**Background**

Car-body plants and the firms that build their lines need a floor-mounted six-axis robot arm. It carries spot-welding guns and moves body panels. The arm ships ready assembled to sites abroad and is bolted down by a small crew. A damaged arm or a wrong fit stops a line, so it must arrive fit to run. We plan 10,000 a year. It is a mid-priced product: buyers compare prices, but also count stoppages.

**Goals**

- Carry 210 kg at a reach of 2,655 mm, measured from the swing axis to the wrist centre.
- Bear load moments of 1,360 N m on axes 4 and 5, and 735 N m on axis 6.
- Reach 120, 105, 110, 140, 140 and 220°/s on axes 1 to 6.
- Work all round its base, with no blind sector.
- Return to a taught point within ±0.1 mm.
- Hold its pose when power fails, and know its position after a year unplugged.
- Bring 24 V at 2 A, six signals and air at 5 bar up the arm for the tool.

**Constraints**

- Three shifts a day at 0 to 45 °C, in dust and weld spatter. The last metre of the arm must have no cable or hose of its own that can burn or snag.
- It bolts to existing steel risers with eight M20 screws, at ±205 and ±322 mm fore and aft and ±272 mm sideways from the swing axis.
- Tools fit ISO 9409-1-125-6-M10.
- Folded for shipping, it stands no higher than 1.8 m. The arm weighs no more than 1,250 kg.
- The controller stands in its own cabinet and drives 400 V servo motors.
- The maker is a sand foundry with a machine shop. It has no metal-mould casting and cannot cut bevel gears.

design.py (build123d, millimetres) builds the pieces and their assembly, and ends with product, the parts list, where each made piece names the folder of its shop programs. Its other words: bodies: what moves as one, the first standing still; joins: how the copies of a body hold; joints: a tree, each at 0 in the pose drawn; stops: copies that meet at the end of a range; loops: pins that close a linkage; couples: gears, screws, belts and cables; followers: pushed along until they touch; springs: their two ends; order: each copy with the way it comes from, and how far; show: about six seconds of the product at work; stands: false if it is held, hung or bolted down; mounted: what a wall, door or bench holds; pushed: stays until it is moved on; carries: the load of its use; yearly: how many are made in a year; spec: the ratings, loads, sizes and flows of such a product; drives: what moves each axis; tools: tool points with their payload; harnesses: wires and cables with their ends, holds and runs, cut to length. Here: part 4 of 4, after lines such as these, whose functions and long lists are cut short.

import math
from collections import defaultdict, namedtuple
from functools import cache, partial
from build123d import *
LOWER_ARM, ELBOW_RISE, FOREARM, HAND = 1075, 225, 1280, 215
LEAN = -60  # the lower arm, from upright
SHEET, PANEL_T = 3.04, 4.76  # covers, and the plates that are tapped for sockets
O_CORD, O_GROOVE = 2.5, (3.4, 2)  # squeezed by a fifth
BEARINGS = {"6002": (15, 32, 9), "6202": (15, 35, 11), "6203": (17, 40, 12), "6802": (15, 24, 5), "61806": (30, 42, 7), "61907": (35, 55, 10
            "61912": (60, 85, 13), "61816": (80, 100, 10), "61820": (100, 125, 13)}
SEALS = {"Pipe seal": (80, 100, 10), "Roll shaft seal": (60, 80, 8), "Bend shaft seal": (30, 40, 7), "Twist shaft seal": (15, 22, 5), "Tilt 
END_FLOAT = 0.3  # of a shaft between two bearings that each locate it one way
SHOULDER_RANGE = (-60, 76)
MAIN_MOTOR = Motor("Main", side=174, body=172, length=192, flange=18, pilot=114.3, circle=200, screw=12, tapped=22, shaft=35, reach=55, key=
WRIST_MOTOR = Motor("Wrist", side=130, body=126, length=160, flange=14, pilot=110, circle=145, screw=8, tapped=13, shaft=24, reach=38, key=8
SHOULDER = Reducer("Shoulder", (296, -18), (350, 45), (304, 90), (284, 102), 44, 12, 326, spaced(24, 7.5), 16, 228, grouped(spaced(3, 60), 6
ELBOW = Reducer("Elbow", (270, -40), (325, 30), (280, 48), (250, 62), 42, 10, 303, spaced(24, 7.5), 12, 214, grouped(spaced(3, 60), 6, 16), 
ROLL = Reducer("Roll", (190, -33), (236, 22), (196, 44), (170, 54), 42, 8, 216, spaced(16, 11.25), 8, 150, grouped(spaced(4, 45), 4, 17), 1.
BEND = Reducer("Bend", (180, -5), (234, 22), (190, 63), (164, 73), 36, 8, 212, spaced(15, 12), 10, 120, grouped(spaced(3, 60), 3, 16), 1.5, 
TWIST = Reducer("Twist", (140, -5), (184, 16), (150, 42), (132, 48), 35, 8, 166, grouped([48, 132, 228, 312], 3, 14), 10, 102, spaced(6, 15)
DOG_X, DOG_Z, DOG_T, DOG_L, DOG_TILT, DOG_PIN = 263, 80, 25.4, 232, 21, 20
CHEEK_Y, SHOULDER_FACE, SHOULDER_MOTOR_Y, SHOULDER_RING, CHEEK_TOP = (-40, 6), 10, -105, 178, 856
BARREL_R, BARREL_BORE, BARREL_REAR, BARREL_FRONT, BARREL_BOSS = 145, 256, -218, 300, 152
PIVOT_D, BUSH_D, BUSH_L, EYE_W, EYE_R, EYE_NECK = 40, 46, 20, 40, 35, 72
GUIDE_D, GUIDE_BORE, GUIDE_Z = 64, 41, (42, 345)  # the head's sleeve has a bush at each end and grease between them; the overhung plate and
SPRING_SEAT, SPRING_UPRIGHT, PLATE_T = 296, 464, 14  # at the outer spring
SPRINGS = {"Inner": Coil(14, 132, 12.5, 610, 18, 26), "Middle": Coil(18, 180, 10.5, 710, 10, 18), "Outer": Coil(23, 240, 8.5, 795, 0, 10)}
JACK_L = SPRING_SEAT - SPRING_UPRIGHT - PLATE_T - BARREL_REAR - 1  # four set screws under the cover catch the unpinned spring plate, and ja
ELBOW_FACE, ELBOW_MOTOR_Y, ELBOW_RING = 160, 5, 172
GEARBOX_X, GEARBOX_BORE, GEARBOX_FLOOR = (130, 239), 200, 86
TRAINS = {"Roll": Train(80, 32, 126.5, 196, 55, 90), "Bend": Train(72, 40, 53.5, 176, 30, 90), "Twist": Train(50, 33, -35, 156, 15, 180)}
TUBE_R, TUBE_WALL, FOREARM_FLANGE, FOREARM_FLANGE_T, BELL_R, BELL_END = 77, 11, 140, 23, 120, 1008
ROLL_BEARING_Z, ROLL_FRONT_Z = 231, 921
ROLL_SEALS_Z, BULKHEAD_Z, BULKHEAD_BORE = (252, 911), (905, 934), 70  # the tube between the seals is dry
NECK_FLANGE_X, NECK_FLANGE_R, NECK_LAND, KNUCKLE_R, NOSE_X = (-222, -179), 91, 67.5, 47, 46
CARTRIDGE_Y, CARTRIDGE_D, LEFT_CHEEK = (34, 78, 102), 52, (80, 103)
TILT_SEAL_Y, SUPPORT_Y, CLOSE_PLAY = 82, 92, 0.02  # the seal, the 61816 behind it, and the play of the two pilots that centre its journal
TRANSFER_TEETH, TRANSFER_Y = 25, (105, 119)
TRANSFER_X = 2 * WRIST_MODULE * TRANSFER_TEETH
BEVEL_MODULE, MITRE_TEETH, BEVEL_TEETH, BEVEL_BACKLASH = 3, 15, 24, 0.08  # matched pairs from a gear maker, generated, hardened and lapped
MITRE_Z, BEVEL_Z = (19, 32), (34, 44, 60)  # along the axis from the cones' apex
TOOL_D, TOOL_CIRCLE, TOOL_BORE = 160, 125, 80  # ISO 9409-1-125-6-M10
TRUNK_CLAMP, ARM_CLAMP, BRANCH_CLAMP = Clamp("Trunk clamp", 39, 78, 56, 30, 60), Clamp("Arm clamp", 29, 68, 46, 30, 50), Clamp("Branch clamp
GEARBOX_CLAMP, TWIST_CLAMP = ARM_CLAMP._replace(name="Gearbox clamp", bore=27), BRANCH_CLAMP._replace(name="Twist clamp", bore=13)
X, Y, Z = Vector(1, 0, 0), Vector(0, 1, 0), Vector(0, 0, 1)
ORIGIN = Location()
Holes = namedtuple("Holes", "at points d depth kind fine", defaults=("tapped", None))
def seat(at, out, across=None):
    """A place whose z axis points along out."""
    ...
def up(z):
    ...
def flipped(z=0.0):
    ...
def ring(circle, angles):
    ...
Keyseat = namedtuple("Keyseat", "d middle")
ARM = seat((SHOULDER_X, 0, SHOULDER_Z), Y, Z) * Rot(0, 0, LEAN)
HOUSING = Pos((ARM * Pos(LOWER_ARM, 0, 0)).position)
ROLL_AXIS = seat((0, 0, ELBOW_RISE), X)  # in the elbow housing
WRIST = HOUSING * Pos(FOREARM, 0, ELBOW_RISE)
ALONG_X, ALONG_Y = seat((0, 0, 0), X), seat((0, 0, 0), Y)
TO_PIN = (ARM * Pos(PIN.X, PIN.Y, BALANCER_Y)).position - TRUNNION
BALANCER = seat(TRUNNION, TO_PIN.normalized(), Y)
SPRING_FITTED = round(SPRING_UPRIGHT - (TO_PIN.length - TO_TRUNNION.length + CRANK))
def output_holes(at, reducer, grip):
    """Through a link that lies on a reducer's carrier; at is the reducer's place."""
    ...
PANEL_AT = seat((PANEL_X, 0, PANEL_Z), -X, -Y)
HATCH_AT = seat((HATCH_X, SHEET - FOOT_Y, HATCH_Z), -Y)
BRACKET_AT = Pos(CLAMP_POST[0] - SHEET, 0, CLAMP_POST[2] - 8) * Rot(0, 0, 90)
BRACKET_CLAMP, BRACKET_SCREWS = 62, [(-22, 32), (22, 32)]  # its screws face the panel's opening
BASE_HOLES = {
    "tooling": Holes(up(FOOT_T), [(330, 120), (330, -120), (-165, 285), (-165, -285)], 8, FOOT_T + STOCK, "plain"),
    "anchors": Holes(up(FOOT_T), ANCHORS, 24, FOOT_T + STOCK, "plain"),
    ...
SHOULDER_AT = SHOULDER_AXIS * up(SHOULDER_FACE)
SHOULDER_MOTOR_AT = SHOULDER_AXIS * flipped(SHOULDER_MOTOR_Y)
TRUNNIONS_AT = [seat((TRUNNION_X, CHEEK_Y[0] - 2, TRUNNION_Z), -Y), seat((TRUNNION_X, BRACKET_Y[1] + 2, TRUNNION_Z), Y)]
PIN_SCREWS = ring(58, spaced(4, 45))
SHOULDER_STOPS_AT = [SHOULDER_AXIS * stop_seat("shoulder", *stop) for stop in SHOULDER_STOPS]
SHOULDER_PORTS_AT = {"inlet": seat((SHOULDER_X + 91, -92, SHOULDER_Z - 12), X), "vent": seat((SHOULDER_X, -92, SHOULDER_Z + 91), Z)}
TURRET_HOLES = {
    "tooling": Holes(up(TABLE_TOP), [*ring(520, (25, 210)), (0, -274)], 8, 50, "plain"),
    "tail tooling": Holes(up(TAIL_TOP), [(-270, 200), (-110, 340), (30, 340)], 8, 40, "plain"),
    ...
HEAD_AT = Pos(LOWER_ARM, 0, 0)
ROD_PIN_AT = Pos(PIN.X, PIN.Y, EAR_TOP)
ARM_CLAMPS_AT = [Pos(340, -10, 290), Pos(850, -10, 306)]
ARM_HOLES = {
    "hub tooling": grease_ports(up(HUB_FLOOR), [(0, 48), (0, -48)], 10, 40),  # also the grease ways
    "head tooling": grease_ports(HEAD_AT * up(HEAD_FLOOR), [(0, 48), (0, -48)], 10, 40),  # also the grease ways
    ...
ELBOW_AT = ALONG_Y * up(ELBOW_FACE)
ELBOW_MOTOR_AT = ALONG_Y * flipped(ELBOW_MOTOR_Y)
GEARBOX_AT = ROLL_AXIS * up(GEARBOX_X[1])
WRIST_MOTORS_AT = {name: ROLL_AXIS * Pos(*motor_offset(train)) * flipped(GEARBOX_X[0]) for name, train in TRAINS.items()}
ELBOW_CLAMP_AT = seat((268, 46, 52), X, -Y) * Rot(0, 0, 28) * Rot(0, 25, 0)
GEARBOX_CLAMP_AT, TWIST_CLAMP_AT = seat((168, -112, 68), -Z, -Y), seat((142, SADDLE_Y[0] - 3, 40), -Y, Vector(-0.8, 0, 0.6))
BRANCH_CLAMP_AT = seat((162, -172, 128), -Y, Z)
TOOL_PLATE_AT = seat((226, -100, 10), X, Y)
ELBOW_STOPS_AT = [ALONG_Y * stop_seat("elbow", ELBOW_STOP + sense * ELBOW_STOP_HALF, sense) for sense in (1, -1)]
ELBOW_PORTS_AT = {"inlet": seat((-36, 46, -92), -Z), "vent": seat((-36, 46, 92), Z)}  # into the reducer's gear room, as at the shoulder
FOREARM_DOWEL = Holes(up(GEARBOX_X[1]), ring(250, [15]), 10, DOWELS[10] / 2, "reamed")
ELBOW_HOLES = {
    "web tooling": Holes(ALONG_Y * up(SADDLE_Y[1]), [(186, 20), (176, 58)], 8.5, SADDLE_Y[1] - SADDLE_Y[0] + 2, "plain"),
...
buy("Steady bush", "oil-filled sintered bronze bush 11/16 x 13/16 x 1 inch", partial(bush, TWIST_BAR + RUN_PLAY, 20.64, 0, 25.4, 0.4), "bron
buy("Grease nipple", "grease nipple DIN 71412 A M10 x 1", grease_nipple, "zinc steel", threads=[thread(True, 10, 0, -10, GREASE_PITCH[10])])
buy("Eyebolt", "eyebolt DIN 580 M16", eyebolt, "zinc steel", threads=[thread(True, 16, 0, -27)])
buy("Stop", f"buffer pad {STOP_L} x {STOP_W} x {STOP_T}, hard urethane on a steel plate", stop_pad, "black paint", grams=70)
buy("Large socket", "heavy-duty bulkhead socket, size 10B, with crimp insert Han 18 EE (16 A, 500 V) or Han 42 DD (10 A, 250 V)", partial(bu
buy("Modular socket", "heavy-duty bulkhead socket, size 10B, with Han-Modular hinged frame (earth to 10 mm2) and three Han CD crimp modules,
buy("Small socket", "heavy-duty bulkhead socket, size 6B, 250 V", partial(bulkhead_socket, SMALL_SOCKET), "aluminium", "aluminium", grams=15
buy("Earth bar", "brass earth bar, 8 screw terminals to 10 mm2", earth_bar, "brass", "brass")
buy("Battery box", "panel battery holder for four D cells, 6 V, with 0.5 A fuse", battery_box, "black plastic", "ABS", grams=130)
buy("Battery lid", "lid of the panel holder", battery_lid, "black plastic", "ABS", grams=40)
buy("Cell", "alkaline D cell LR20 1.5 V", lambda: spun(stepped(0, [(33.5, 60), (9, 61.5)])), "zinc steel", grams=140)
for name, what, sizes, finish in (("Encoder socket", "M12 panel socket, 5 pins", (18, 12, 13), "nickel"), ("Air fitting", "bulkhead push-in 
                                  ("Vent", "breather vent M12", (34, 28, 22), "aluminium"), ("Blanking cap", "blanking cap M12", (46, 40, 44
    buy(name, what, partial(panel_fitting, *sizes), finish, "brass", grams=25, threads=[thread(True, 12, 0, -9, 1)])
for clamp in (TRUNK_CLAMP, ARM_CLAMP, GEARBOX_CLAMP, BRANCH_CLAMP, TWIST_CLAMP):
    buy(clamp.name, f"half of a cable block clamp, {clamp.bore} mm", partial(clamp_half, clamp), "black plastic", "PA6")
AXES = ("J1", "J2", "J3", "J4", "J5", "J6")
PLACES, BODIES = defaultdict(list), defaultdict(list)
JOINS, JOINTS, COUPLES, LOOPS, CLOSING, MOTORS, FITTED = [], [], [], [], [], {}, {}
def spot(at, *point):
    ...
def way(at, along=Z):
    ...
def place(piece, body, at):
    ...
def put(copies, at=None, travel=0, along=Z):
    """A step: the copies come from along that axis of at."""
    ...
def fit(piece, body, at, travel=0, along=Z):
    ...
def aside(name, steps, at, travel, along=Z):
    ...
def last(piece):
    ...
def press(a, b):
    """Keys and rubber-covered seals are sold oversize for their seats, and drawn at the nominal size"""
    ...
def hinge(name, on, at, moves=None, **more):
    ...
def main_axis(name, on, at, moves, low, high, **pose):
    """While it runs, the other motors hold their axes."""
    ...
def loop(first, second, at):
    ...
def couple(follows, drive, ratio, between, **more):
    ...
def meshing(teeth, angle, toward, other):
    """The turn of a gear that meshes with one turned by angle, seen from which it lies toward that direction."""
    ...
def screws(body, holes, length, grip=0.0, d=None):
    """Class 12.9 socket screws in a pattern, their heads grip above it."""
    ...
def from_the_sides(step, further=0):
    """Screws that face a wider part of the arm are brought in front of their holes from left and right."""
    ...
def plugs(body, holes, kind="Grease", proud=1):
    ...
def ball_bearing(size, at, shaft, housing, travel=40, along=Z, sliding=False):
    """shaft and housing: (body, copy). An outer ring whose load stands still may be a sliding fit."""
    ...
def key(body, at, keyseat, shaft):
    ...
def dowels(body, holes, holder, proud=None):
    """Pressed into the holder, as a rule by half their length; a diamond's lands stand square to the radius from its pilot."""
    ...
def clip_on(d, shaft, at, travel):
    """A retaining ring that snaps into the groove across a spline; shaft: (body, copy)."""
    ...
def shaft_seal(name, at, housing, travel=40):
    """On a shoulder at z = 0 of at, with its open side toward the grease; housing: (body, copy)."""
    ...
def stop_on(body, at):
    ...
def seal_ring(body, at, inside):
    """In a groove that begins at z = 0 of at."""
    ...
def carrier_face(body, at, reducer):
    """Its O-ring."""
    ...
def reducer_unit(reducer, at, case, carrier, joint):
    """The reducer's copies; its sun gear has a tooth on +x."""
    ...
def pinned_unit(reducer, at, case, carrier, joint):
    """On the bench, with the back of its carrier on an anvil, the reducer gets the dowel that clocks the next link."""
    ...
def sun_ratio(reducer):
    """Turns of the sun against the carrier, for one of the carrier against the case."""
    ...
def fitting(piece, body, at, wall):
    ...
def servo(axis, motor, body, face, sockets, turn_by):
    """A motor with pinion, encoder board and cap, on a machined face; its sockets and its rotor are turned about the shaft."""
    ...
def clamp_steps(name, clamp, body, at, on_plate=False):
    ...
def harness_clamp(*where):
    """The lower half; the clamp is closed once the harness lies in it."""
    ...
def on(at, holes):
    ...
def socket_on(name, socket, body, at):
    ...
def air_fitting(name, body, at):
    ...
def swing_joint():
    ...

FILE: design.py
def shoulder_joint():
    main_axis("J2", "turret", SHOULDER_AT, "lower arm", *(lean - LEAN for lean in SHOULDER_RANGE))
    steps = [*(step for at in SHOULDER_STOPS_AT for step in stop_on("turret", at)), seal_ring("turret", SHOULDER_AT, SHOULDER.spigot[0] + 3)]
    steps += [put(reducer_unit(SHOULDER, ARM * up(SHOULDER_FACE), "turret", "lower arm", "J2"), SHOULDER_AT, 400), screws("turret", TURRET_HOLES["reducer"], 70, SHOULDER.flange[1])]
    steps += carrier_face("lower arm", ARM * up(SHOULDER_FACE), SHOULDER)
    arm = [fit("Lower arm", "lower arm", ARM), *(dowels("lower arm", on(ARM, ARM_HOLES[f"{end} dowel"]), "Lower arm-1") for end in ("shoulder", "elbow"))]
    steps += [*aside("lower arm", arm, ARM, 400), screws("lower arm", on(ARM, ARM_HOLES["shoulder"]), 55, d=SHOULDER.out_screw)]
    steps += [plugs("lower arm", on(ARM, ARM_HOLES[name])) for name in ("hub tooling", "head tooling")]
    steps += [plugs("turret", TURRET_HOLES[f"shoulder grease {way}"]) for way in SHOULDER_PORTS_AT]
    steps += servo("Shoulder", MAIN_MOTOR, "turret", SHOULDER_MOTOR_AT, 90, LEAN - 90)
    couple("shoulder rotor", "J2", 1 + sun_ratio(SHOULDER), ["Shoulder pinion-1", "Shoulder crank-1"], planet=True)
    for name, at in zip(("arm foot", "arm head"), ARM_CLAMPS_AT):
        steps += harness_clamp(name, ARM_CLAMP, "lower arm", ARM * at)
    return steps


PLATE_AT = BALANCER * up(SPRING_SEAT - SPRING_FITTED)
EYE_AT = BALANCER * seat((0, 0, TO_PIN.length), X)


def balancer():
    hinge("balancer", "turret", BALANCER * ALONG_X, range=[-36, 1])
    JOINTS.append({"name": "rod", "type": "slide", "on": "balancer", "moves": "rod", "at": spot(BALANCER, 0, 0, BARREL_FRONT), "axis": way(BALANCER), "range": [SPRING_FITTED - SPRING_UPRIGHT - 1, 54]})
    loop("rod", "lower arm", EYE_AT)
    pack = [fit("Balancer rod", "rod", PLATE_AT), fit("Spring plate", "rod", PLATE_AT, 70, -Z), fit("Rod nut", "rod", PLATE_AT * flipped(-PLATE_T), 30)]
    pack += [fit(f"{name} spring", "balancer", PLATE_AT * up(coil.step), 600) for name, coil in SPRINGS.items()]
    head = [fit("Balancer head", "balancer", BALANCER), *(fit("Guide bush", "balancer", BALANCER * up(z), 60, side) for z, side in zip(GUIDE_BUSHES_Z, (-Z, Z)))]
    head += [fit("Rod wiper", "balancer", BALANCER * flipped(GUIDE_Z[1]), 20, -Z), fit("Grease nipple", "balancer", BALANCER * GUIDE_PORT.at, 12)]
    pack += aside("balancer head", head, BALANCER, 500)
    pack += aside("rod eye", [fit("Rod eye", "rod", EYE_AT), fit("Eye bush", "rod", EYE_AT * up(-EYE_W / 2), 50)], BALANCER, 40)
    pack.append(fit("Set screw", "rod", EYE_AT * EYE_LOCK_AT * up(3), 15))
    for copy in ("Guide bush-1", "Guide bush-2", "Rod wiper-1"):
        press(copy, "Balancer head-1")
    press("Eye bush-1", "Rod eye-1")
    jacks = on(BALANCER, BARREL_HOLES["jacks"])
    unit = [fit("Balancer case", "balancer", BALANCER), put([place("Jack screw", "balancer", jacks.at * Pos(*p)) for p in jacks.points], jacks.at, JACK_L + 2)]
    for at in BARREL_BOSSES_AT:
        unit.append(fit("Trunnion bush", "balancer", BALANCER * at, 30))
        press(last("Trunnion bush"), "Balancer case-1")
    unit += [*aside("spring pack", pack, BALANCER, 420), screws("balancer", on(BALANCER, BARREL_HOLES["head"]), 40, HEAD_T)]
    unit += [fit("Balancer cover", "balancer", BALANCER * flipped(BARREL_REAR), 10), screws("balancer", on(BALANCER, BARREL_HOLES["cover"]), 12, SHEET)]
    steps = aside("balancer", unit, BALANCER, 900, -Z)
    for piece, body, at in (("Trunnion pin", "turret", TRUNNIONS_AT[0]), ("Trunnion pin", "turret", TRUNNIONS_AT[1]), ("Rod pin", "lower arm", ARM * ROD_PIN_AT)):
        steps += [fit(piece, body, at, 140), screws(body, Holes(at, PIN_SCREWS, 6, 14), 20, PIN_HEAD_T), fit("Grease nipple", body, at * up(PIN_HEAD_T), 12)]
    return steps


def elbow_joint():
    at = HOUSING * ELBOW_AT
    main_axis("J3", "lower arm", at * flipped(), "forearm", -79 - LEAN, 233 - LEAN, J2=35 - LEAN)  # the whole range needs the lower arm leaning forward
    unit = [fit("Elbow housing", "forearm", HOUSING), seal_ring("forearm", at, ELBOW.spigot[0] + 3)]
    unit += [put(reducer_unit(ELBOW, ARM * HEAD_AT * up(ELBOW_FACE), "forearm", "lower arm", "J3"), at, 80), screws("forearm", on(HOUSING, ELBOW_HOLES["reducer"]), 50, ELBOW.flange[1])]
    unit += [*harness_clamp("elbow", ARM_CLAMP, "forearm", HOUSING * ELBOW_CLAMP_AT), *harness_clamp("gearbox", GEARBOX_CLAMP, "forearm", HOUSING * GEARBOX_CLAMP_AT)]
    unit += [plugs("forearm", on(HOUSING, ELBOW_HOLES["grease"])), *harness_clamp("wrist", BRANCH_CLAMP, "forearm", HOUSING * BRANCH_CLAMP_AT), *harness_clamp("saddle", TWIST_CLAMP, "forearm", HOUSING * TWIST_CLAMP_AT)]
    unit += [plugs("forearm", on(HOUSING, ELBOW_HOLES[f"reducer grease {way}"])) for way in ELBOW_PORTS_AT]
    unit += [*(step for pad in ELBOW_STOPS_AT for step in stop_on("forearm", HOUSING * pad)), *carrier_face("lower arm", ARM * HEAD_AT * up(ELBOW_FACE), ELBOW)]
    steps = [*aside("elbow", unit, at, 400, -Z), screws("lower arm", on(ARM, ARM_HOLES["elbow"]), 45, d=ELBOW.out_screw)]
    steps += servo("Elbow", MAIN_MOTOR, "forearm", HOUSING * ELBOW_MOTOR_AT, 90, LEAN - 90)
    couple("elbow rotor", "J3", 1 + sun_ratio(ELBOW), ["Elbow pinion-1", "Elbow crank-1"], planet=True)
    face = HOUSING * TOOL_PLATE_AT
    plate = [fit("Tool plate", "forearm", face), *air_fitting("air out", "forearm", face * Pos(*TOOL_AIR, PANEL_T))]
    for name, socket_at in TOOL_SOCKETS.items():
        plate += socket_on(name + " out", SMALL_SOCKET, "forearm", face * up(PANEL_T) * socket_at)
    return steps + [*aside("tool plate", plate, face, 40), screws("forearm", on(HOUSING, ELBOW_HOLES["tool plate"]), 12, PANEL_T)]


FORE = HOUSING * ROLL_AXIS
HALF_BEVEL = 180 / BEVEL_TEETH
# Each shaft is turned so that its bevel's teeth stand in its mate's gaps.
SHAFT_TURN = {"Roll": 0, "Bend": 90 + HALF_BEVEL, "Twist": -90}


def splined(wheel, on, shaft, at, spline):
    """A wheel in one link drives a shaft in the next through its spline, so that its motor turns with both joints."""
    middle = (spline.start + spline.end) / 2
    hinge(wheel, on, at * up(middle))
    loop(wheel, shaft, at * Pos(spline.d / 2, 0, middle))


def wrist_wheel_on(name):
    at, train, shaft, wheel = FORE * Rot(0, 0, SHAFT_TURN[name]), TRAINS[name], f"{name.lower()} shaft", f"{name.lower()} wheel"
    if name == "Roll":
        wheel = shaft
    else:
        splined(wheel, "forearm", shaft, at, TURNED[f"{name} shaft"].splines[0])
    return [fit(f"{name} wheel", wheel, at, 90, -Z), clip_on(train.seat, (shaft, f"{name} shaft-1"), at * flipped(train.start), 40)]


def bevel_on(piece, body, apex, shaft):
    """A bevel gear and its key; apex has z along the shaft, away from the mate."""
    steps = [key(body, apex, Keyseat(15, MITRE_KEY) if piece == "Mitre gear" else Keyseat(30, BEVEL_KEY), shaft), fit(piece, body, apex, 40, -Z)]
    press(last(piece), shaft)
    return steps


def inner_shaft_ends(name, size, shaft, housing, rear, front):
    """In the shaft round it: a seal, a bearing and a ring in front, a bearing and the wheel behind."""
    d, _, width = BEARINGS[size]
    seal = f"{name} shaft seal"
    return [shaft_seal(seal, FORE * up(front - width - 1 - SEALS[seal][2]), housing, 150), ball_bearing(size, FORE * up(front - width), shaft, housing, 150), fit(f"Retaining ring {d}", shaft[0], FORE * up(front + END_FLOAT), 150),
            ball_bearing(size, FORE * up(rear), shaft, housing, 60, -Z), *wrist_wheel_on(name)]


def forearm():
    """Its seals part two grease rooms: the motors' gearbox, and the roll reducer with the wrist."""
    at = FORE * ROLL_AT
    main_axis("J4", "forearm", at, "wrist", -360, 360)
    hinge("roll shaft", "forearm", FORE * up(ROLL_BEARING_Z))
    hinge("bend shaft", "wrist", FORE * up(BEND_END))
    hinge("twist shaft", "wrist", FORE * up(BEND_END))
    roll, bend, twist = ((f"{name.lower()} shaft", f"{name} shaft-1") for name in TRAINS)
    tube, bend_at, twist_at = ("forearm", "Forearm-1"), *(FORE * Rot(0, 0, SHAFT_TURN[name]) for name in ("Bend", "Twist"))
    unit = [fit("Forearm", "forearm", FORE), *(plugs("forearm", on(FORE, FOREARM_HOLES[f"grease {way}"])) for way in ("inlet", "outlet"))]
    unit += [shaft_seal("Roll shaft seal", FORE * flipped(ROLL_SEALS_Z[0] + 8), tube), ball_bearing("6011", FORE * up(ROLL_BEARING_Z), roll, tube, 60, -Z), fit("Roll shaft", "roll shaft", FORE, 850)]
    unit += [shaft_seal("Roll shaft seal", FORE * up(ROLL_SEALS_Z[1]), tube, 110), ball_bearing("61912", FORE * up(ROLL_FRONT_Z), roll, tube, 100)]
    unit += [fit("Retaining ring 60", "roll shaft", FORE * up(BULKHEAD_Z[1] + END_FLOAT), 90), *wrist_wheel_on("Roll")]
    unit += aside("bend shaft", [fit("Bend shaft", "bend shaft", bend_at), fit("Steady bush", "bend shaft", bend_at * up(STEADY_Z), 450)], FORE, 950)
    JOINS.append(["Steady bush-1", "Bend shaft-1", "glue"])  # retaining compound, as the drawn bore is too rough for a press fit
    unit += [*inner_shaft_ends("Bend", "61806", bend, roll, ROLL_START, ROLL_SUN_Z[1]), fit("Twist shaft", "twist shaft", twist_at, 980), *inner_shaft_ends("Twist", "6802", twist, bend, BEND_START, BEND_SPLINE.end)]
    unit += [seal_ring("forearm", at, ROLL.spigot[0] + 3), *aside("roll reducer", pinned_unit(ROLL, at, "forearm", "wrist", "J4"), at, 180), screws("forearm", on(FORE, FOREARM_HOLES["reducer"]), 40, ROLL.flange[1])]
    couple("roll shaft", "J4", 1 + sun_ratio(ROLL), ["Roll shaft-1", "Roll crank-1"], planet=True)

    steps = [seal_ring("forearm", HOUSING * GEARBOX_AT * up(-O_GROOVE[1]), GEARBOX_BORE), dowels("forearm", on(FORE, FOREARM_DOWEL), "Elbow housing-1")]
    return steps + [*aside("forearm", unit, FORE, 120), *from_the_sides(screws("forearm", on(HOUSING, ELBOW_HOLES["forearm"]), 40, FOREARM_FLANGE_T), 36)]


def wrist_motors():
    """They follow the harness, so that there is room to close its clamps."""
    steps = []
    for name, train in TRAINS.items():
        steps += servo(name, WRIST_MOTOR, "forearm", HOUSING * WRIST_MOTORS_AT[name], train.sockets, meshing(train.wheel, SHAFT_TURN[name], train.angle, train.pinion))
        couple(f"{name.lower()} rotor", "roll shaft" if name == "Roll" else f"{name.lower()} wheel", -train.wheel / train.pinion, [f"{name} pinion-1", f"{name} wheel-1"])
    return steps


def cross_drive(name, body, axis, wheel):
    """A cartridge with its cross shaft, mitre gear and transfer gear."""
    hinge(name, body, axis * up(CARTRIDGE_Y[1]))
    unit = [fit("Cartridge", body, axis), fit("Cross shaft", name, axis, 100)]
    shaft, housing = (name, last("Cross shaft")), (body, last("Cartridge"))
    unit += [ball_bearing("6002", axis * up(CARTRIDGE_Y[0]), shaft, housing, along=-Z), ball_bearing("6002", axis * up(CARTRIDGE_Y[2] - 9), shaft, housing)]
    unit += [fit("Mitre shims", name, axis * up(MITRE_Z[1]), 30, -Z), *bevel_on("Mitre gear", name, axis, shaft[1]), fit("Transfer gear", wheel, axis, 30), clip_on(15, shaft, axis * up(TRANSFER_Y[1]), 10)]
    return [*aside(name, unit, axis, 110), screws(body, Holes(axis * up(CARTRIDGE_Y[2] - CARTRIDGE_SINK), CARTRIDGE_SCREWS, 5, 12), 25)]

def wrist_stubs():
    """The driving bevel and the first mitre gear go in through the nose, each on its stub."""
    bend_at, twist_at = (FORE * Rot(0, 0, SHAFT_TURN[name]) for name in ("Bend", "Twist"))
    inner, gear = ("twist shaft", "Twist stub-1"), ("bend shaft", "Bevel gear-1")
    stubs = [fit("Bend stub", "bend shaft", bend_at), *bevel_on("Bevel gear", "bend shaft", bend_at * flipped(FOREARM), "Bend stub-1"), ball_bearing("6010", FORE * up(FOREARM - BEVEL_Z[2]), gear, ("wrist", "Wrist body-1"), 180, -Z)]
    twist = [fit("Twist stub", "twist shaft", twist_at), ball_bearing("6202", FORE * up(FOREARM - BEVEL_RECESS), inner, gear), fit("Mitre shims", "twist shaft", FORE * up(FOREARM - BEVEL_Z[0]), 30)]
    twist += bevel_on("Mitre gear", "twist shaft", twist_at * flipped(FOREARM), "Twist stub-1")
    stubs += [*aside("twist stub", twist, FORE, 140), ball_bearing("6802", FORE * up(STUB_BEARING_Z), inner, ("bend shaft", "Bend stub-1"), 90, -Z), fit("Retaining ring 15", "twist shaft", FORE * up(STUB_RING_Z), 90, -Z)]
    press("End cap-1", "Wrist body-1")
    return [fit("Drive shims", "wrist", FORE * up(FOREARM - DRIVE_SHIMS_Z), 120), *aside("stubs", stubs, FORE, 260), fit("End cap", "wrist", WRIST * ALONG_X * up(NOSE_X), 50)]


def wrist():
    """Built aside, slid onto the forearm's splines, and held by one ring of screws."""
    bend, twist, cover = WRIST * BEND_AT, WRIST * TWIST_AT, WRIST * COVER_AT
    main_axis("J5", "wrist", bend * flipped(), "hand", -125, 125)
    main_axis("J6", "hand", twist, "flange", -360, 360)

    steps = [fit("Wrist body", "wrist", WRIST), *wrist_stubs()]
    apex = WRIST * ALONG_Y * flipped()
    hinge("bend sun", "wrist", WRIST * ALONG_Y * up(-BEVEL_Z[1]))
    sun = [fit("Bend sun", "bend sun", apex), *bevel_on("Bevel gear", "bend sun", apex, "Bend sun-1"), ball_bearing("6010", apex * up(BEVEL_Z[1]), ("bend sun", "Bevel gear-2"), ("wrist", "Wrist body-1"), 120)]
    sun.append(ball_bearing("61907", apex * up(BEND_BEARING_Z), ("bend sun", "Bend sun-1"), ("wrist", "Bend carrier-1"), 50))
    steps += [fit("Tilt housing", "hand", WRIST, 260, X), *aside("bend sun", sun, apex, 110), fit("Bend shims", "wrist", apex * up(BEVEL_Z[2]), 100)]
    unit = [*pinned_unit(BEND, bend, "hand", "wrist", "J5"), *carrier_face("wrist", bend, BEND)]
    steps += [*aside("bend reducer", unit, apex, 120), screws("wrist", on(WRIST, WRIST_HOLES["carrier"]), 90, BEND.carrier[1] - BEND.spigot[1])]
    couple("bend sun", "bend crank 1", -BEND.crank / BEND.sun, ["Bend sun-1", "Bend crank-1"])
    couple("bend shaft", "bend sun", -1, ["Bevel gear-1", "Bevel gear-2"])

    idler_turn = meshing(TRANSFER_TEETH, 0, 0, TRANSFER_TEETH)
    steps.append(seal_ring("wrist", WRIST * ALONG_Y * up(CARTRIDGE_Y[1] - O_GROOVE[1]), CARTRIDGE_D))
    steps += cross_drive("first cross shaft", "wrist", WRIST * CROSS_AXES[0], "transfer gear")
    splined("transfer gear", "hand", "first cross shaft", WRIST * CROSS_AXES[0], TRANSFER_SPLINE)
    cheek = ("hand", "Tilt housing-1")
    steps += [shaft_seal("Tilt seal", WRIST * ALONG_Y * up(TILT_SEAL_Y), cheek), ball_bearing("61816", WRIST * ALONG_Y * up(SUPPORT_Y), ("wrist", "Cartridge-1"), cheek, sliding=True)]
    # The housing floats on the reducer's case until the bearing has centred it. The journal then runs out by 0.02 at most, against 0.034 that bearing and seat give each way.
    steps += [screws("hand", on(WRIST, TILT_HOLES["bend"]), 30, BEND.flange[1] - BEND_SINK), seal_ring("hand", bend * flipped(O_GROOVE[1]), BEND.spigot[0] + 3)]
    steps += [fit("Bend cover", "hand", bend * flipped(), 40), screws("hand", on(bend, BEND_COVER_THREADS), 20, BEND_COVER_T), plugs("hand", on(bend * flipped(), BEND_COVER_HOLES[1]))]

    apex = WRIST * ALONG_X * up(TRANSFER_X) * Rot(0, 0, 90)
    hinge("twist sun", "hand", twist * up(TWIST_BEARINGS_Z[1]))
    unit = [*pinned_unit(TWIST, twist, "hand", "flange", "J6"), fit("Twist sun", "twist sun", apex, 70, -Z)]
    first, second = (ball_bearing("6203", twist * up(z), ("twist sun", "Twist sun-1"), ("flange", "Twist carrier-1"), 60) for z in TWIST_BEARINGS_Z)
    unit += [first, fit("Bearing spacer", "flange", twist, 50), second, fit("Retaining ring 17", "twist sun", apex * up(TWIST_RING_Z), 20)]
    unit += bevel_on("Mitre gear", "twist sun", apex, "Twist sun-1")
    steps += [seal_ring("hand", twist, TWIST.spigot[0] + 3), *aside("twist reducer", unit, twist, 50), screws("hand", on(WRIST, TILT_HOLES["twist"]), 30, TWIST.flange[1])]
    steps += cross_drive("second cross shaft", "hand", WRIST * CROSS_AXES[1], "second cross shaft")

    idler = WRIST * ALONG_Y * IDLER_AT
    hinge("idler", "hand", idler * up(IDLER_SEAT[0]))
    wheel = [fit("Idler gear", "idler", idler * Rot(0, 0, idler_turn)), ball_bearing("6202", idler * up(IDLER_SEAT[0]), ("hand", "Idler pin-1"), ("idler", "Idler gear-1"), along=-Z)]
    boss_top = cover * IDLER_AT * up(IDLER_BOSS)
    unit = [fit("Gear cover", "hand", cover), fit("Idler pin", "hand", idler, 60, -Z), fit("Washer 12", "hand", boss_top, 30), fit("Nut M12", "hand", boss_top * up(IDLER_WASHER), 25), *aside("idler", wheel, idler, 30, -Z)]
    unit += [fit("Retaining ring 15", "hand", idler * flipped(IDLER_SEAT[0]), 10), plugs("hand", on(cover, GEAR_COVER_HOLES[2]))]
    press("Idler pin-1", "Gear cover-1")
    steps += [dowels("hand", on(WRIST, TILT_HOLES["dowels"]), "Tilt housing-1", GEAR_COVER_T), *aside("gear cover", unit, cover, 30), screws("hand", on(WRIST, TILT_HOLES["cover"]), 16, GEAR_COVER_T)]
    couple("twist sun", "J6", 1 + sun_ratio(TWIST), ["Twist sun-1", "Twist crank-1"], planet=True)
    couple("second cross shaft", "twist sun", -1, ["Mitre gear-4", "Mitre gear-3"])
    couple("idler", "second cross shaft", -1, ["Idler gear-1", "Transfer gear-2"])
    couple("transfer gear", "idler", -1, ["Transfer gear-1", "Idler gear-1"])
    couple("twist shaft", "first cross shaft", 1, ["Mitre gear-1", "Mitre gear-2"])

    face = WRIST * ALONG_X * up(HAND)
    steps += [fit("Twist shims", "flange", twist * flipped(TWIST.carrier[1]), 20, -Z), *carrier_face("flange", twist, TWIST), fit("Tool flange", "flange", face, 20)]
    steps.append(screws("flange", Holes(face * up(-TOOL_SINK), ring(TWIST.out_circle, TWIST.out_angles), TWIST.out_screw, 15), 20))
    steps += [plugs("flange", on(face, TOOL_PORT), proud=0), plugs("hand", on(WRIST, TWIST_PORTS))]
    roll = FORE * ROLL_AT
    return [*carrier_face("wrist", roll, ROLL), fit("Spline sleeve", "twist shaft", FORE * Rot(0, 0, SHAFT_TURN["Twist"]), 30), *aside("wrist", steps, FORE, 100),
            *from_the_sides(screws("wrist", output_holes(roll, ROLL, NECK_FLANGE_X[1] - NECK_FLANGE_X[0] - 4), 50, d=ROLL.out_screw))]


def harness_steps():
    """The harness comes with the base's clamp on it, and is drawn up the pipe plug by plug; the other clamps are closed on it where it lies."""
    bracket = [fit("Clamp bracket", "base", BRACKET_AT), *clamp_steps("base", TRUNK_CLAMP, "base", BRACKET_AT * Pos(0, -BRACKET_CLAMP) * Rot(0, 0, -90) * flipped(), True)]
    under_the_post = {"put": ["@base clamp"], "path": [way(ORIGIN, leg) for leg in (Z * -10, X * -120, Z * 15, X * -200)]}
    return [{"group": "base clamp", "steps": bracket}, under_the_post, screws("base", BASE_HOLES["bracket"], 12, SHEET), *CLOSING]


def base_panels():
    """The panel goes on after the harness, whose leads let it stand 90 mm off."""
    face = PANEL_AT * up(PANEL_T)
    panel = [fit("Connector panel", "base", PANEL_AT), *air_fitting("air in", "base", face * Pos(*PANEL_AIR))]
    panel += [*fitting("Vent", "base", face * Pos(*PANEL_VENT), PANEL_T), *fitting("Blanking cap", "base", face * Pos(*PANEL_GLAND), PANEL_T), screws("base", Holes(face, PANEL_EARTH, 6, PANEL_T), 25)]
    bar = PANEL_AT * Pos((Vector(PANEL_EARTH[0]) + Vector(PANEL_EARTH[1])) / 2) * flipped()
    FITTED["earth"] = ("Earth bar-1", bar * up(EARTH_BAR[2]))
    panel += [fit("Earth bar", "base", bar, 25), *(fit("Nut M6", "base", PANEL_AT * Pos(*p) * flipped(-EARTH_BAR[2]), 12) for p in PANEL_EARTH)]
    for name, (socket, at) in PANEL_SOCKETS.items():
        panel += socket_on(name, socket, "base", face * at)
    box = face * BATTERY_AT
    panel += [fit("Battery box", "base", box, 70), put([place("Cell", "base", box * Pos(*p, 3 - 61.5)) for p in CELLS], box, 70), fit("Battery lid", "base", box, 20), screws("base", Holes(box, BATTERY_SCREWS, 4, 3), 10, 6)]
    FITTED["battery"] = ("Battery box-1", box * flipped(-BATTERY_DEPTH))
    return [*aside("panel", panel, PANEL_AT, 90), screws("base", BASE_HOLES["panel"], 12, PANEL_T), fit("Side cover", "base", HATCH_AT, 20), screws("base", BASE_HOLES["hatch"], 12, SHEET)]


ORDER = swing_joint() + shoulder_joint() + elbow_joint() + forearm() + wrist() + harness_steps() + wrist_motors() + balancer() + base_panels()


# ---------------------------------------------------------------- wiring
# The controller stands in a cabinet of its own; its stop chain cuts the servo bus and the brake supply, and the brakes then close.
#   400 V three-phase from the six-axis servo amplifier, on 480 V mains: 20 A (50 A peak) to each main motor through the three 40 A contacts of its own module in the socket "main motors",
#     8 A (14 A peak) to each wrist motor through the 16 A contacts of the 18-pole insert in "wrist motors".
#   90 V DC from the amplifier's brake outputs, 0.4 A a brake, through the same sockets: a main motor's pair takes two of its module's four 10 A contacts, "main brakes".
#   Each motor has one round PUR-jacketed, screened 600 V torsion cable with PTFE cores for U, V, W, earth and the brake's pair; its plug's gland seals on the jacket and takes the screen.
#   Protective earth comes in on each power socket's leading frame contact and goes to the earth bar, and from there to contact 3, the leading one, of each motor's plug.
#   5 V from the amplifier, 0.1 A an encoder, and an RS-485 pair back to its encoder input, through the 42-pole insert in "encoders".
#   6 V from the four cells, through the holder's fuse and two splices to all six encoders, keeps their turn counts with the cabinet unplugged: 0.18 mA in all, so they last their shelf life.
#   24 V, 2 A, and six signals from the controller's input and output board, and air at 5 bar, go to the tool plate at the elbow.
# Through the pipe and across the joints the cables lie loose in a closed sleeve, so that they bear the twist and don't chafe.
BATTERY_AMPS = 0.00003
ENCODER_CORES = [("+5V", "red", 0.1), ("GND", "black", 0.1), ("SD", "white", 0.03), ("SDN", "blue", 0.03), ("+6V", "yellow", BATTERY_AMPS)]
MOTOR_CORES = [("U", 1, "red"), ("V", 2, "white"), ("W", 6, "black"), ("brake+", 4, "orange"), ("brake-", 5, "grey")]  # contacts of the six-pole servo insert
PLUG_EARTH, SOCKET_EARTH = 3, {"main": MODULES * len(POWER_CONTACTS.points) + 1, "wrist": 19}  # a socket's frame contact counts after its poles
PLUG_EXITS = {"Swing": (0, -0.5, -0.87), "Shoulder": (-1, 0.3, 0), "Elbow": (1, 0, 0), "Roll": (0.8, 0, 0.6), "Bend": (0.87, 0, -0.5), "Twist": (0.5, -0.87, 0)}


def end(copy, by, at, **more):
    return {"on": copy, "by": by, "at": spot(at), "out": way(at), "row": way(at, X), **more}


def angled(plug, leaving):
    return plug | {"exit": way(ORIGIN, leaving), "row": list(Vector(plug["out"]).cross(Vector(way(ORIGIN, leaving))))}


def hold(name):
    copy, at = FITTED[name]
    return {"by": copy, "at": spot(at), "along": way(at, X)} | ({} if name == "base" else {"after": copy})


def breakout(at, point, along):
    return {"at": spot(at, *point), "along": way(at, Vector(along).normalized())}


def run(start, length, at, points, to, cover=None):
    via = [start, length, *(spot(at, *p) for p in points), to]
    return {"via": via, "cover": cover} if cover else via


def panel_contacts(group, k):
    """Of a group's motor k: U, V, W, the brake's pair, then any spare ones."""
    kinds = [("main motors", len(POWER_CONTACTS.points)), ("main brakes", len(BRAKE_CONTACTS.points))] if group == "main" else [("wrist motors", len(MOTOR_CORES))]
    return [f"{name}.{k * count + n + 1}" for name, count in kinds for n in range(count)]


def arm_harness():
    ends = {name: end(plate, f"heavy-duty {pins}", FITTED[name][1], drawn=FITTED[name][0], amps=amps, fitted_in_place=True, keyed="by coding pins") for name, plate, pins, amps in (
        ("main motors", "Connector panel-1", SOCKET_EARTH["main"], POWER_CONTACTS.amps), ("wrist motors", "Connector panel-1", SOCKET_EARTH["wrist"], 16), ("encoders", "Connector panel-1", 42, 10), ("tool signals", "Connector panel-1", 6, 10),
        ("tool power", "Connector panel-1", 6, 16), ("tool signals out", "Tool plate-1", 6, 10), ("tool power out", "Tool plate-1", 6, 16))}
    ends["main motors"]["mm2"] = POWER_CONTACTS.mm2
    ends["main brakes"] = ends["main motors"] | {"by": f"heavy-duty {MODULES * len(BRAKE_CONTACTS.points)}", "at": spot(FITTED["main motors"][1], MODULE_W, 0, 0), "amps": BRAKE_CONTACTS.amps, "mm2": BRAKE_CONTACTS.mm2}
    ends |= {name: end(FITTED[name][0], "fitting", FITTED[name][1]) for name in ("air in", "air out")}
    ends["battery"] = end("Battery box-1", "spade 4.8", FITTED["battery"][1], pitch=12)
    wires = []
    for group, mm2, along, point, heading in (("main", 6, -2, (-250, 26, 80), (1, -0.7, 0)), ("wrist", 2.5, 2, (-250, -50, 72), (1, 1, 0))):
        ends[f"{group} earth"] = end("Earth bar-1", "ferrule", FITTED["earth"][1] * Pos(along * EARTH_PITCH, 0), pitch=EARTH_PITCH)
        ends[f"{group} cores"] = {"by": "strip", **breakout(ORIGIN, point, heading)}
        wires.append(["PE", f"{group} motors.{SOCKET_EARTH[group]}", f"{group} earth.4", f"{mm2} mm2 green-yellow flex"])
    for terminal, (splice, net, pin, colour, y) in enumerate((("plus", "+6V", 5, "yellow", 78), ("minus", "GND", 2, "black", 122)), 1):
        ends[splice] = {"by": "splice", **breakout(ORIGIN, (-290, y, 150), Y)}
        wires.append([net, f"battery.{terminal}", f"{splice}.1", f"0.5 mm2 {colour}", len(MOTORS) * BATTERY_AMPS])
        wires += [[net, f"{splice}.1", f"encoders.{5 * k + pin}", f"0.25 mm2 {colour}", BATTERY_AMPS] for k in range(len(MOTORS))]
    cables = [{"kind": "PU hose 6x4", "d": 6, "from": "air in", "to": "air out"},
              {"kind": "2x0.5 screened robot cable", "d": 5.5, "from": "tool power", "to": "tool power out", "cores": [["+24V", "1", "1", "brown", 2], ["0V", "2", "2", "blue", 2]]},
              {"kind": "6x0.14 screened robot cable", "d": 5, "from": "tool signals", "to": "tool signals out",
               "cores": [[f"IO{pin}", str(pin), str(pin), colour, 0.2] for pin, colour in enumerate(("white", "brown", "green", "yellow", "grey", "pink"), 1)]}]
    for k, (axis, motor) in enumerate(MOTORS.items()):
        main, power, encoder = motor["sizes"] is MAIN_MOTOR, f"{axis} power", f"{axis} encoder"
        group, size, d, amps = ("main", 6, 14.5, 20) if main else ("wrist", 1.5, 9, 8)
        plugged = {"keyed": "by its axis label"} | ({} if main else {"after": f"@{axis} servo"})
        ends[power] = angled(end(motor["case"], f"M{motor['sizes'].plug} 6", motor["at"] * power_socket(motor["sizes"]), **plugged), Vector(PLUG_EXITS[axis]).normalized())
        ends[encoder] = end(motor["socket"], "M12 5", motor["socket at"] * up(13), **plugged)
        if axis in ("Roll", "Bend"):
            ends[encoder] = angled(ends[encoder], Vector(0.6, 0, -0.8))
        leads = [(f"{axis} {net}", source, pin, colour, *((0.5, 0.4) if "brake" in net else (size, amps))) for source, (net, pin, colour) in zip(panel_contacts(group, k % 3), MOTOR_CORES)]
        leads.append(("PE", f"{group} earth.{k % 3 + 1}", PLUG_EARTH, "green-yellow", size, 0))
        wires += [[net, source, f"{group} cores.{k % 3 * 6 + pin}", f"{mm2} mm2 {colour} PTFE 600 V", load] for net, source, pin, colour, mm2, load in leads]
        cables.append({"kind": f"4x{size} + 2x0.5 PTFE screened robot torsion cable 600 V", "d": d, "from": f"{group} cores", "to": power,
                       "cores": [[net, str(k % 3 * 6 + pin), str(pin), f"{colour} {mm2} mm2", load] for net, _, pin, colour, mm2, load in leads]})
        cores = [[f"{axis} {net}" if "SD" in net else net, str(5 * k + pin), str(pin), colour, load] for pin, (net, colour, load) in enumerate(ENCODER_CORES, 1)]
        cables.append({"kind": "5x0.14 screened twisted robot cable", "d": 4.7, "from": "encoders", "to": encoder, "cores": cores})

    holds = {name: hold(name) for name in ("base", "riser", "tail", "side", "arm foot", "arm head", "elbow", "gearbox", "wrist", "saddle")}
    holds |= {"main fork": breakout(ORIGIN, (-300, 70, 88), (1, -0.9, 0)), "wrist fork": breakout(ORIGIN, (-305, -112, 66), (1, 1.1, 0)), "Shoulder": breakout(ORIGIN, (160, -205, 485), (0.55, -0.75, 0.35))}
    runs = [
        run("main cores", 110, ORIGIN, [], "base"),
        run("wrist cores", 123, ORIGIN, [], "base"),
        run("main motors", 120, ORIGIN, [], "main fork", "sleeve"),
        run("main brakes", 125, ORIGIN, [], "main fork", "sleeve"),
        run("wrist motors", 120, ORIGIN, [], "wrist fork", "sleeve"),
        run("main fork", 70, ORIGIN, [], "main cores", "sleeve"),
        run("wrist fork", 88, ORIGIN, [], "wrist cores", "sleeve"),
        run("main fork", 245, ORIGIN, [(-285, 10, 125), (-315, -60, 155)], "main earth", "ties"),
        run("wrist fork", 170, ORIGIN, [(-305, -110, 130)], "wrist earth", "ties"),
        run("encoders", 350, ORIGIN, [], "base", "braid"),
        run("tool power", 350, ORIGIN, [], "base"),
        run("tool signals", 315, ORIGIN, [], "base"),
        run("air in", 370, ORIGIN, [], "base"),
        run("battery", 135, ORIGIN, [], "plus"),
        run("plus", 46, ORIGIN, [], "minus"),
        run("minus", 180, ORIGIN, [], "encoders", "braid"),
        run("base", 1040, ORIGIN, [(-70, 0, 84), (-14, 0, 135), (0, 0, 220), (6, 0, 400), (40, 6, 570), (15, -12, 650), (-45, -38, 672), (-100, -56, 630)], "riser", "sleeve"),
        run("riser", 400, ORIGIN, [(-112, -85, 465), (-132, -150, 450), (-148, -205, 510)], "Swing power"),
        run("riser", 470, ORIGIN, [(-118, -85, 480), (-160, -140, 470), (-205, -165, 600), (-175, -165, 680)], "Swing encoder"),
        run("riser", 440, ORIGIN, [(-85, -62, 462), (-30, -62, 425), (45, -64, 422), (115, -130, 445)], "Shoulder", "sleeve"),
        run("Shoulder", 154, ORIGIN, [], "Shoulder power"),
        run("Shoulder", 255, ORIGIN, [(270, -315, 495)], "Shoulder encoder"),
        run("riser", 335, ORIGIN, [(-110, -45, 455), (-130, 10, 412), (-180, 80, 401)], "tail", "sleeve"),
        run("tail", 390, ORIGIN, [(-150, 270, 398), (-40, 322, 398)], "side", "sleeve"),
        run("side", 720, ORIGIN, [(220, 325, 420), (305, 322, 540), (250, 316, 680), (130, 312, 762)], "arm foot", "grey sleeve"),
        run("arm foot", 512, ORIGIN, [], "arm head", "grey sleeve"),
        run("arm head", 960, HOUSING, [(60, 345, -40), (-25, 380, 60), (20, 375, 185), (160, 330, 215), (295, 240, 175), (335, 140, 118)], "elbow", "grey sleeve"),
        run("elbow", 215, HOUSING, [(255, -14, 24), (215, -42, 26)], "gearbox", "grey sleeve"),
        run("elbow", 195, HOUSING, [(255, -10, 20), (212, -22, 14)], "saddle", "grey sleeve"),
        run("saddle", 235, HOUSING, [(100, -10, 100), (62, -10, 160)], "Twist power"),
        run("saddle", 315, HOUSING, [(95, -10, 105), (30, -6, 135), (-40, 25, 135)], "Twist encoder"),
        run("gearbox", 132, HOUSING, [(165, -172, 62)], "wrist", "sleeve"),
        run("wrist", 235, HOUSING, [(145, -192, 195), (85, -203, 212)], "Roll power"),
        run("wrist", 250, HOUSING, [(140, -194, 205), (85, -203, 255)], "Bend power"),
        run("wrist", 325, HOUSING, [(135, -182, 190), (85, -176, 160), (40, -176, 118), (-15, -178, 116)], "Roll encoder"),
        run("wrist", 315, HOUSING, [(125, -182, 215), (45, -178, 240), (-18, -180, 250)], "Bend encoder"),
        run("gearbox", 350, HOUSING, [(160, -185, 15), (145, -200, -60), (105, -175, -130)], "Elbow power"),
        run("gearbox", 420, HOUSING, [(152, -180, 15), (135, -205, -70), (90, -215, -150), (30, -220, -170)], "Elbow encoder"),
        run("gearbox", 165, HOUSING, [(160, -190, 25)], "tool signals out"),
        run("gearbox", 310, HOUSING, [(150, -185, 40), (130, -175, 12)], "tool power out"),
        run("gearbox", 300, HOUSING, [(160, -185, 15), (135, -165, -55), (160, -122, -80)], "air out"),
    ]
    return {"name": "Arm", "after": "@base clamp", "ends": ends, "holds": holds, "runs": runs, "wires": wires, "cables": cables}


def encoder_leads(axis, motor):
    """Inside a cap, from the board to the socket."""
    ends = {"board": {"board": motor["board"], "ref": "J1"}, "socket": end(motor["socket"], "lead", motor["socket at"] * flipped(-9), pitch=1.3)}
    wires = [[f"{net}>{axis} {net}" if "SD" in net else net, f"board.{pin}", f"socket.{pin}", f"AWG28 {colour}", load] for pin, (net, colour, load) in enumerate(ENCODER_CORES, 1)]
    rear = motor["at"] * flipped(-motor["sizes"].length)
    return {"name": f"{axis} encoder leads", "after": motor["board"], "ends": ends, "runs": [run("board", 85, rear, [(-14, 10, 34), (4, 20, 36), (20, 6, 32)], "socket", "twisted")], "wires": wires}


HARNESSES = [arm_harness(), *(encoder_leads(axis, motor) for axis, motor in MOTORS.items())]


def drive(joint, axis, speed, **more):
    rated, peak, _ = RATINGS[axis]
    return {"joint": joint, "by": [MOTORS[axis]["case"], MOTORS[axis]["rotor"]], "rated": rated, "peak": MOTOR_PEAKS.get(axis, peak), "speed": speed, "brake": True, **more}


CYCLE = [(0, 60, 60, 0, 0, 0, 1.1), (-70, 105, 80, 0, -65, 0, 1.2), (10, 60, 80, 0, -100, 120, 1.1), (100, 90, 100, 150, -45, 300, 1.3), (0, 0, 0, 0, 0, 0, 1.7)]


def copies(piece):
    shape = SHAPES[piece]()
    return [at * shape for at in PLACES[piece]]


if __name__ == "__main__":
    assembly = Compound(children=[
        *copies("Base"),  # Base
        *copies("Grease plug M12"),  # Grease plug M12
        *copies("Swing dog"),  # Swing dog
        *copies("Dog bush"),  # Dog bush
        *copies("Stop"),  # Stop
        *copies("Screw M6x16"),  # Screw M6x16
        *copies("Dowel 20"),  # Dowel 20
        *copies("Pin plug M22"),  # Pin plug M22
        *copies("Eyebolt"),  # Eyebolt
        *copies("O-ring 80"),  # O-ring 80
        *copies("Cable pipe"),  # Cable pipe
        *copies("O-ring 403"),  # O-ring 403
        *copies("Swing reducer"),  # Swing reducer
        *copies("Swing carrier"),  # Swing carrier
        *copies("Swing lip seal"),  # Swing lip seal
        *copies("Swing crank"),  # Swing crank
        *copies("Screw M12x80"),  # Screw M12x80
        *copies("Zero plate"),  # Zero plate
        *copies("Screw M6x12"),  # Screw M6x12
        *copies("Centre gear"),  # Centre gear
        *copies("Bearing 61820 inner"),  # Bearing 61820 inner
        *copies("Bearing 61820 outer"),  # Bearing 61820 outer
        *copies("O-ring 343"),  # O-ring 343
        *copies("Dowel 12"),  # Dowel 12
        *copies("Turret"),  # Turret
        *copies("Screw M16x60"),  # Screw M16x60
        *copies("Pipe seal"),  # Pipe seal
        *copies("Arm clamp"),  # Arm clamp
        *copies("Screw M6x55"),  # Screw M6x55
        *copies("Main motor"),  # Main motor
        *copies("Main stator"),  # Main stator
        *copies("Main brake"),  # Main brake
        *copies("Main front race"),  # Main front race
        *copies("Main rear race"),  # Main rear race
        *copies("Main rotor"),  # Main rotor
        *copies("Swing pinion"),  # Swing pinion
        *copies("Screw M8x80"),  # Screw M8x80
        *copies("Encoder board"),  # Encoder board
        *copies("Screw M3x8"),  # Screw M3x8
        *copies("Main cap"),  # Main cap
        *copies("Encoder socket"),  # Encoder socket
        *copies("Panel nut"),  # Panel nut
        *copies("Screw M4x30"),  # Screw M4x30
        *copies("O-ring 117"),  # O-ring 117
        *copies("Screw M12x35"),  # Screw M12x35
        *copies("Clamp plate"),  # Clamp plate
        *copies("Trunk clamp"),  # Trunk clamp
        *copies("Screw M6x70"),  # Screw M6x70
        *copies("Nut M6"),  # Nut M6
        *copies("O-ring 299"),  # O-ring 299
        *copies("Shoulder reducer"),  # Shoulder reducer
        *copies("Shoulder carrier"),  # Shoulder carrier
        *copies("Shoulder lip seal"),  # Shoulder lip seal
        *copies("Shoulder crank"),  # Shoulder crank
        *copies("Screw M12x70"),  # Screw M12x70
        *copies("O-ring 197"),  # O-ring 197
        *copies("Dowel 10"),  # Dowel 10
        *copies("Lower arm"),  # Lower arm
        *copies("Screw M16x55"),  # Screw M16x55
        *copies("Grease plug M10"),  # Grease plug M10
        *copies("Shoulder pinion"),  # Shoulder pinion
        *copies("Screw M8x60"),  # Screw M8x60
        *copies("Elbow housing"),  # Elbow housing
        *copies("O-ring 273"),  # O-ring 273
        *copies("Elbow reducer"),  # Elbow reducer
        *copies("Elbow carrier"),  # Elbow carrier
        *copies("Elbow lip seal"),  # Elbow lip seal
        *copies("Elbow crank"),  # Elbow crank
        *copies("Screw M10x50"),  # Screw M10x50
        *copies("Gearbox clamp"),  # Gearbox clamp
        *copies("Branch clamp"),  # Branch clamp
        *copies("Screw M6x40"),  # Screw M6x40
        *copies("Twist clamp"),  # Twist clamp
        *copies("O-ring 190"),  # O-ring 190
        *copies("Screw M12x45"),  # Screw M12x45
        *copies("Elbow pinion"),  # Elbow pinion
        *copies("Tool plate"),  # Tool plate
        *copies("Air fitting"),  # Air fitting
        *copies("Small socket"),  # Small socket
        *copies("Screw M4x8"),  # Screw M4x8
        *copies("Forearm"),  # Forearm
        *copies("Roll shaft seal"),  # Roll shaft seal
        *copies("Bearing 6011 inner"),  # Bearing 6011 inner
        *copies("Bearing 6011 outer"),  # Bearing 6011 outer
        *copies("Roll shaft"),  # Roll shaft
        *copies("Bearing 61912 inner"),  # Bearing 61912 inner
        *copies("Bearing 61912 outer"),  # Bearing 61912 outer
        *copies("Retaining ring 60"),  # Retaining ring 60
        *copies("Roll wheel"),  # Roll wheel
        *copies("Retaining ring 55"),  # Retaining ring 55
        *copies("Bend shaft"),  # Bend shaft
        *copies("Steady bush"),  # Steady bush
        *copies("Bend shaft seal"),  # Bend shaft seal
        *copies("Bearing 61806 inner"),  # Bearing 61806 inner
        *copies("Bearing 61806 outer"),  # Bearing 61806 outer
        *copies("Retaining ring 30"),  # Retaining ring 30
        *copies("Bend wheel"),  # Bend wheel
        *copies("Twist shaft"),  # Twist shaft
        *copies("Twist shaft seal"),  # Twist shaft seal
        *copies("Bearing 6802 inner"),  # Bearing 6802 inner
        *copies("Bearing 6802 outer"),  # Bearing 6802 outer
        *copies("Retaining ring 15"),  # Retaining ring 15
        *copies("Twist wheel"),  # Twist wheel
        *copies("O-ring 193"),  # O-ring 193
        *copies("Roll reducer"),  # Roll reducer
        *copies("Roll carrier"),  # Roll carrier
        *copies("Roll lip seal"),  # Roll lip seal
        *copies("Roll crank"),  # Roll crank
        *copies("Screw M8x40"),  # Screw M8x40
        *copies("O-ring 200"),  # O-ring 200
        *copies("Screw M12x40"),  # Screw M12x40
        *copies("Wrist body"),  # Wrist body
        *copies("Bend stub"),  # Bend stub
        *copies("Bevel key"),  # Bevel key
        *copies("Bevel gear"),  # Bevel gear
        *copies("Bearing 6010 inner"),  # Bearing 6010 inner
        *copies("Bearing 6010 outer"),  # Bearing 6010 outer
        *copies("Twist stub"),  # Twist stub
        *copies("Bearing 6202 inner"),  # Bearing 6202 inner
        *copies("Bearing 6202 outer"),  # Bearing 6202 outer
        *copies("Mitre shims"),  # Mitre shims
        *copies("Key"),  # Key
        *copies("Mitre gear"),  # Mitre gear
        *copies("Drive shims"),  # Drive shims
        *copies("End cap"),  # End cap
        *copies("Bend sun"),  # Bend sun
        *copies("Bearing 61907 inner"),  # Bearing 61907 inner
        *copies("Bearing 61907 outer"),  # Bearing 61907 outer
        *copies("Tilt housing"),  # Tilt housing

        *copies("Bend shims"),  # Bend shims
        *copies("Bend reducer"),  # Bend reducer
        *copies("Bend carrier"),  # Bend carrier
        *copies("Bend lip seal"),  # Bend lip seal
        *copies("Bend crank"),  # Bend crank
        *copies("O-ring 142"),  # O-ring 142
        *copies("Dowel 8"),  # Dowel 8
        *copies("Screw M10x90"),  # Screw M10x90
        *copies("O-ring 52"),  # O-ring 52
        *copies("Cartridge"),  # Cartridge
        *copies("Cross shaft"),  # Cross shaft
        *copies("Bearing 6002 inner"),  # Bearing 6002 inner
        *copies("Bearing 6002 outer"),  # Bearing 6002 outer
        *copies("Transfer gear"),  # Transfer gear
        *copies("Screw M5x25"),  # Screw M5x25
        *copies("Tilt seal"),  # Tilt seal
        *copies("Bearing 61816 inner"),  # Bearing 61816 inner
        *copies("Bearing 61816 outer"),  # Bearing 61816 outer
        *copies("Screw M8x30"),  # Screw M8x30
        *copies("O-ring 183"),  # O-ring 183
        *copies("Bend cover"),  # Bend cover
        *copies("Screw M6x20"),  # Screw M6x20
        *copies("Twist reducer"),  # Twist reducer
        *copies("Twist carrier"),  # Twist carrier
        *copies("Twist lip seal"),  # Twist lip seal
        *copies("Twist crank"),  # Twist crank
        *copies("Twist sun"),  # Twist sun
        *copies("Bearing 6203 inner"),  # Bearing 6203 inner
        *copies("Bearing 6203 outer"),  # Bearing 6203 outer
        *copies("Bearing spacer"),  # Bearing spacer
        *copies("Retaining ring 17"),  # Retaining ring 17
        *copies("O-ring 143"),  # O-ring 143
        *copies("Idler gear"),  # Idler gear
        *copies("Gear cover"),  # Gear cover
        *copies("Idler pin"),  # Idler pin
        *copies("Washer 12"),  # Washer 12
        *copies("Nut M12"),  # Nut M12
        *copies("Dowel 6"),  # Dowel 6
        *copies("Twist shims"),  # Twist shims
        *copies("O-ring 82"),  # O-ring 82
        *copies("Tool flange"),  # Tool flange
        *copies("Screw M10x20"),  # Screw M10x20
        *copies("O-ring 133"),  # O-ring 133
        *copies("Spline sleeve"),  # Spline sleeve
        *copies("Screw M8x50"),  # Screw M8x50
        *copies("Clamp bracket"),  # Clamp bracket
        *copies("Wrist motor"),  # Wrist motor
        *copies("Wrist stator"),  # Wrist stator
        *copies("Wrist brake"),  # Wrist brake
        *copies("Wrist front race"),  # Wrist front race
        *copies("Wrist rear race"),  # Wrist rear race
        *copies("Wrist rotor"),  # Wrist rotor
        *copies("Roll pinion"),  # Roll pinion
        *copies("Wrist cap"),  # Wrist cap
        *copies("O-ring 113"),  # O-ring 113
        *copies("Screw M8x25"),  # Screw M8x25
        *copies("Bend pinion"),  # Bend pinion
        *copies("Screw M8x35"),  # Screw M8x35
        *copies("Twist pinion"),  # Twist pinion
        *copies("Balancer rod"),  # Balancer rod
        *copies("Spring plate"),  # Spring plate
        *copies("Rod nut"),  # Rod nut
        *copies("Inner spring"),  # Inner spring
        *copies("Middle spring"),  # Middle spring
        *copies("Outer spring"),  # Outer spring
        *copies("Balancer head"),  # Balancer head
        *copies("Guide bush"),  # Guide bush
        *copies("Rod wiper"),  # Rod wiper
        *copies("Grease nipple"),  # Grease nipple
        *copies("Rod eye"),  # Rod eye
        *copies("Eye bush"),  # Eye bush
        *copies("Set screw"),  # Set screw
        *copies("Balancer case"),  # Balancer case
        *copies("Jack screw"),  # Jack screw
        *copies("Trunnion bush"),  # Trunnion bush
        *copies("Balancer cover"),  # Balancer cover
        *copies("Trunnion pin"),  # Trunnion pin
        *copies("Rod pin"),  # Rod pin
        *copies("Connector panel"),  # Connector panel
        *copies("Vent"),  # Vent
        *copies("Blanking cap"),  # Blanking cap
        *copies("Screw M6x25"),  # Screw M6x25
        *copies("Earth bar"),  # Earth bar
        *copies("Large socket"),  # Large socket
        *copies("Modular socket"),  # Modular socket
        *copies("Battery box"),  # Battery box
        *copies("Cell"),  # Cell
        *copies("Battery lid"),  # Battery lid
        *copies("Screw M4x10"),  # Screw M4x10
        *copies("Side cover"),  # Side cover
    ])

product = {
    "name": "Six-axis industrial robot arm, 210 kg",
    "yearly": 10000,
    "pieces": PIECES,
    "bodies": dict(BODIES),
    "joins": JOINS,
    "joints": JOINTS,
    "stops": [{"joint": "dog", "at": at, "between": [pad, "Base-1"]} for at, pad in ((0, "Stop-1"), (2 * DOG_TILT, "Stop-2"))],
    "followers": [{"joint": "dog", "between": ["Swing dog-1", "Turret-1"], "pushed": True}],
    "couples": COUPLES,
    "loops": LOOPS,
    # With the payload at the wrist's full 1360 N m, arm and payload ask up to 11420 N m of J2 with the forearm level; the springs leave its drive 5570 N m at most, at any lean.
    "springs": [{"copy": f"{name} spring-1", "from": ["balancer", spot(BALANCER, 0, 0, SPRING_SEAT - coil.step)], "to": ["rod", spot(PLATE_AT, 0, 0, coil.step)]} for name, coil in SPRINGS.items()],
    # J6's motor turns with J4 as well as with J5
    "drives": [drive("J1", "Swing", 120), drive("J2", "Shoulder", 105), drive("J3", "Elbow", 110), drive("J4", "Roll", 140), drive("J5", "Bend", 140, **{"with": "J4"}), drive("J6", "Twist", 220, **{"with": "J5"})],
    "tools": [{"on": "Tool flange-1", "at": spot(WRIST, HAND, 0, 0), "payload_kg": 210}],
    "harnesses": HARNESSES,
    "order": ORDER,
    "show": [{"move": dict(zip(AXES, angles)), "seconds": seconds} for *angles, seconds in CYCLE],
    "stands": False,
    "mounted": ["Base-1"],
    "carries": [{"on": ["Tool flange-1"], "newtons": 2060}],
    "spec": {"grams": 1200000, "mates": [["Tool flange-1", f"PCD {TOOL_CIRCLE}"]],
             "loads": [{"joint": joint, "newton_metres": moment} for joint, moment in (("J4", 1360), ("J5", 1360), ("J6", 735))]},
}
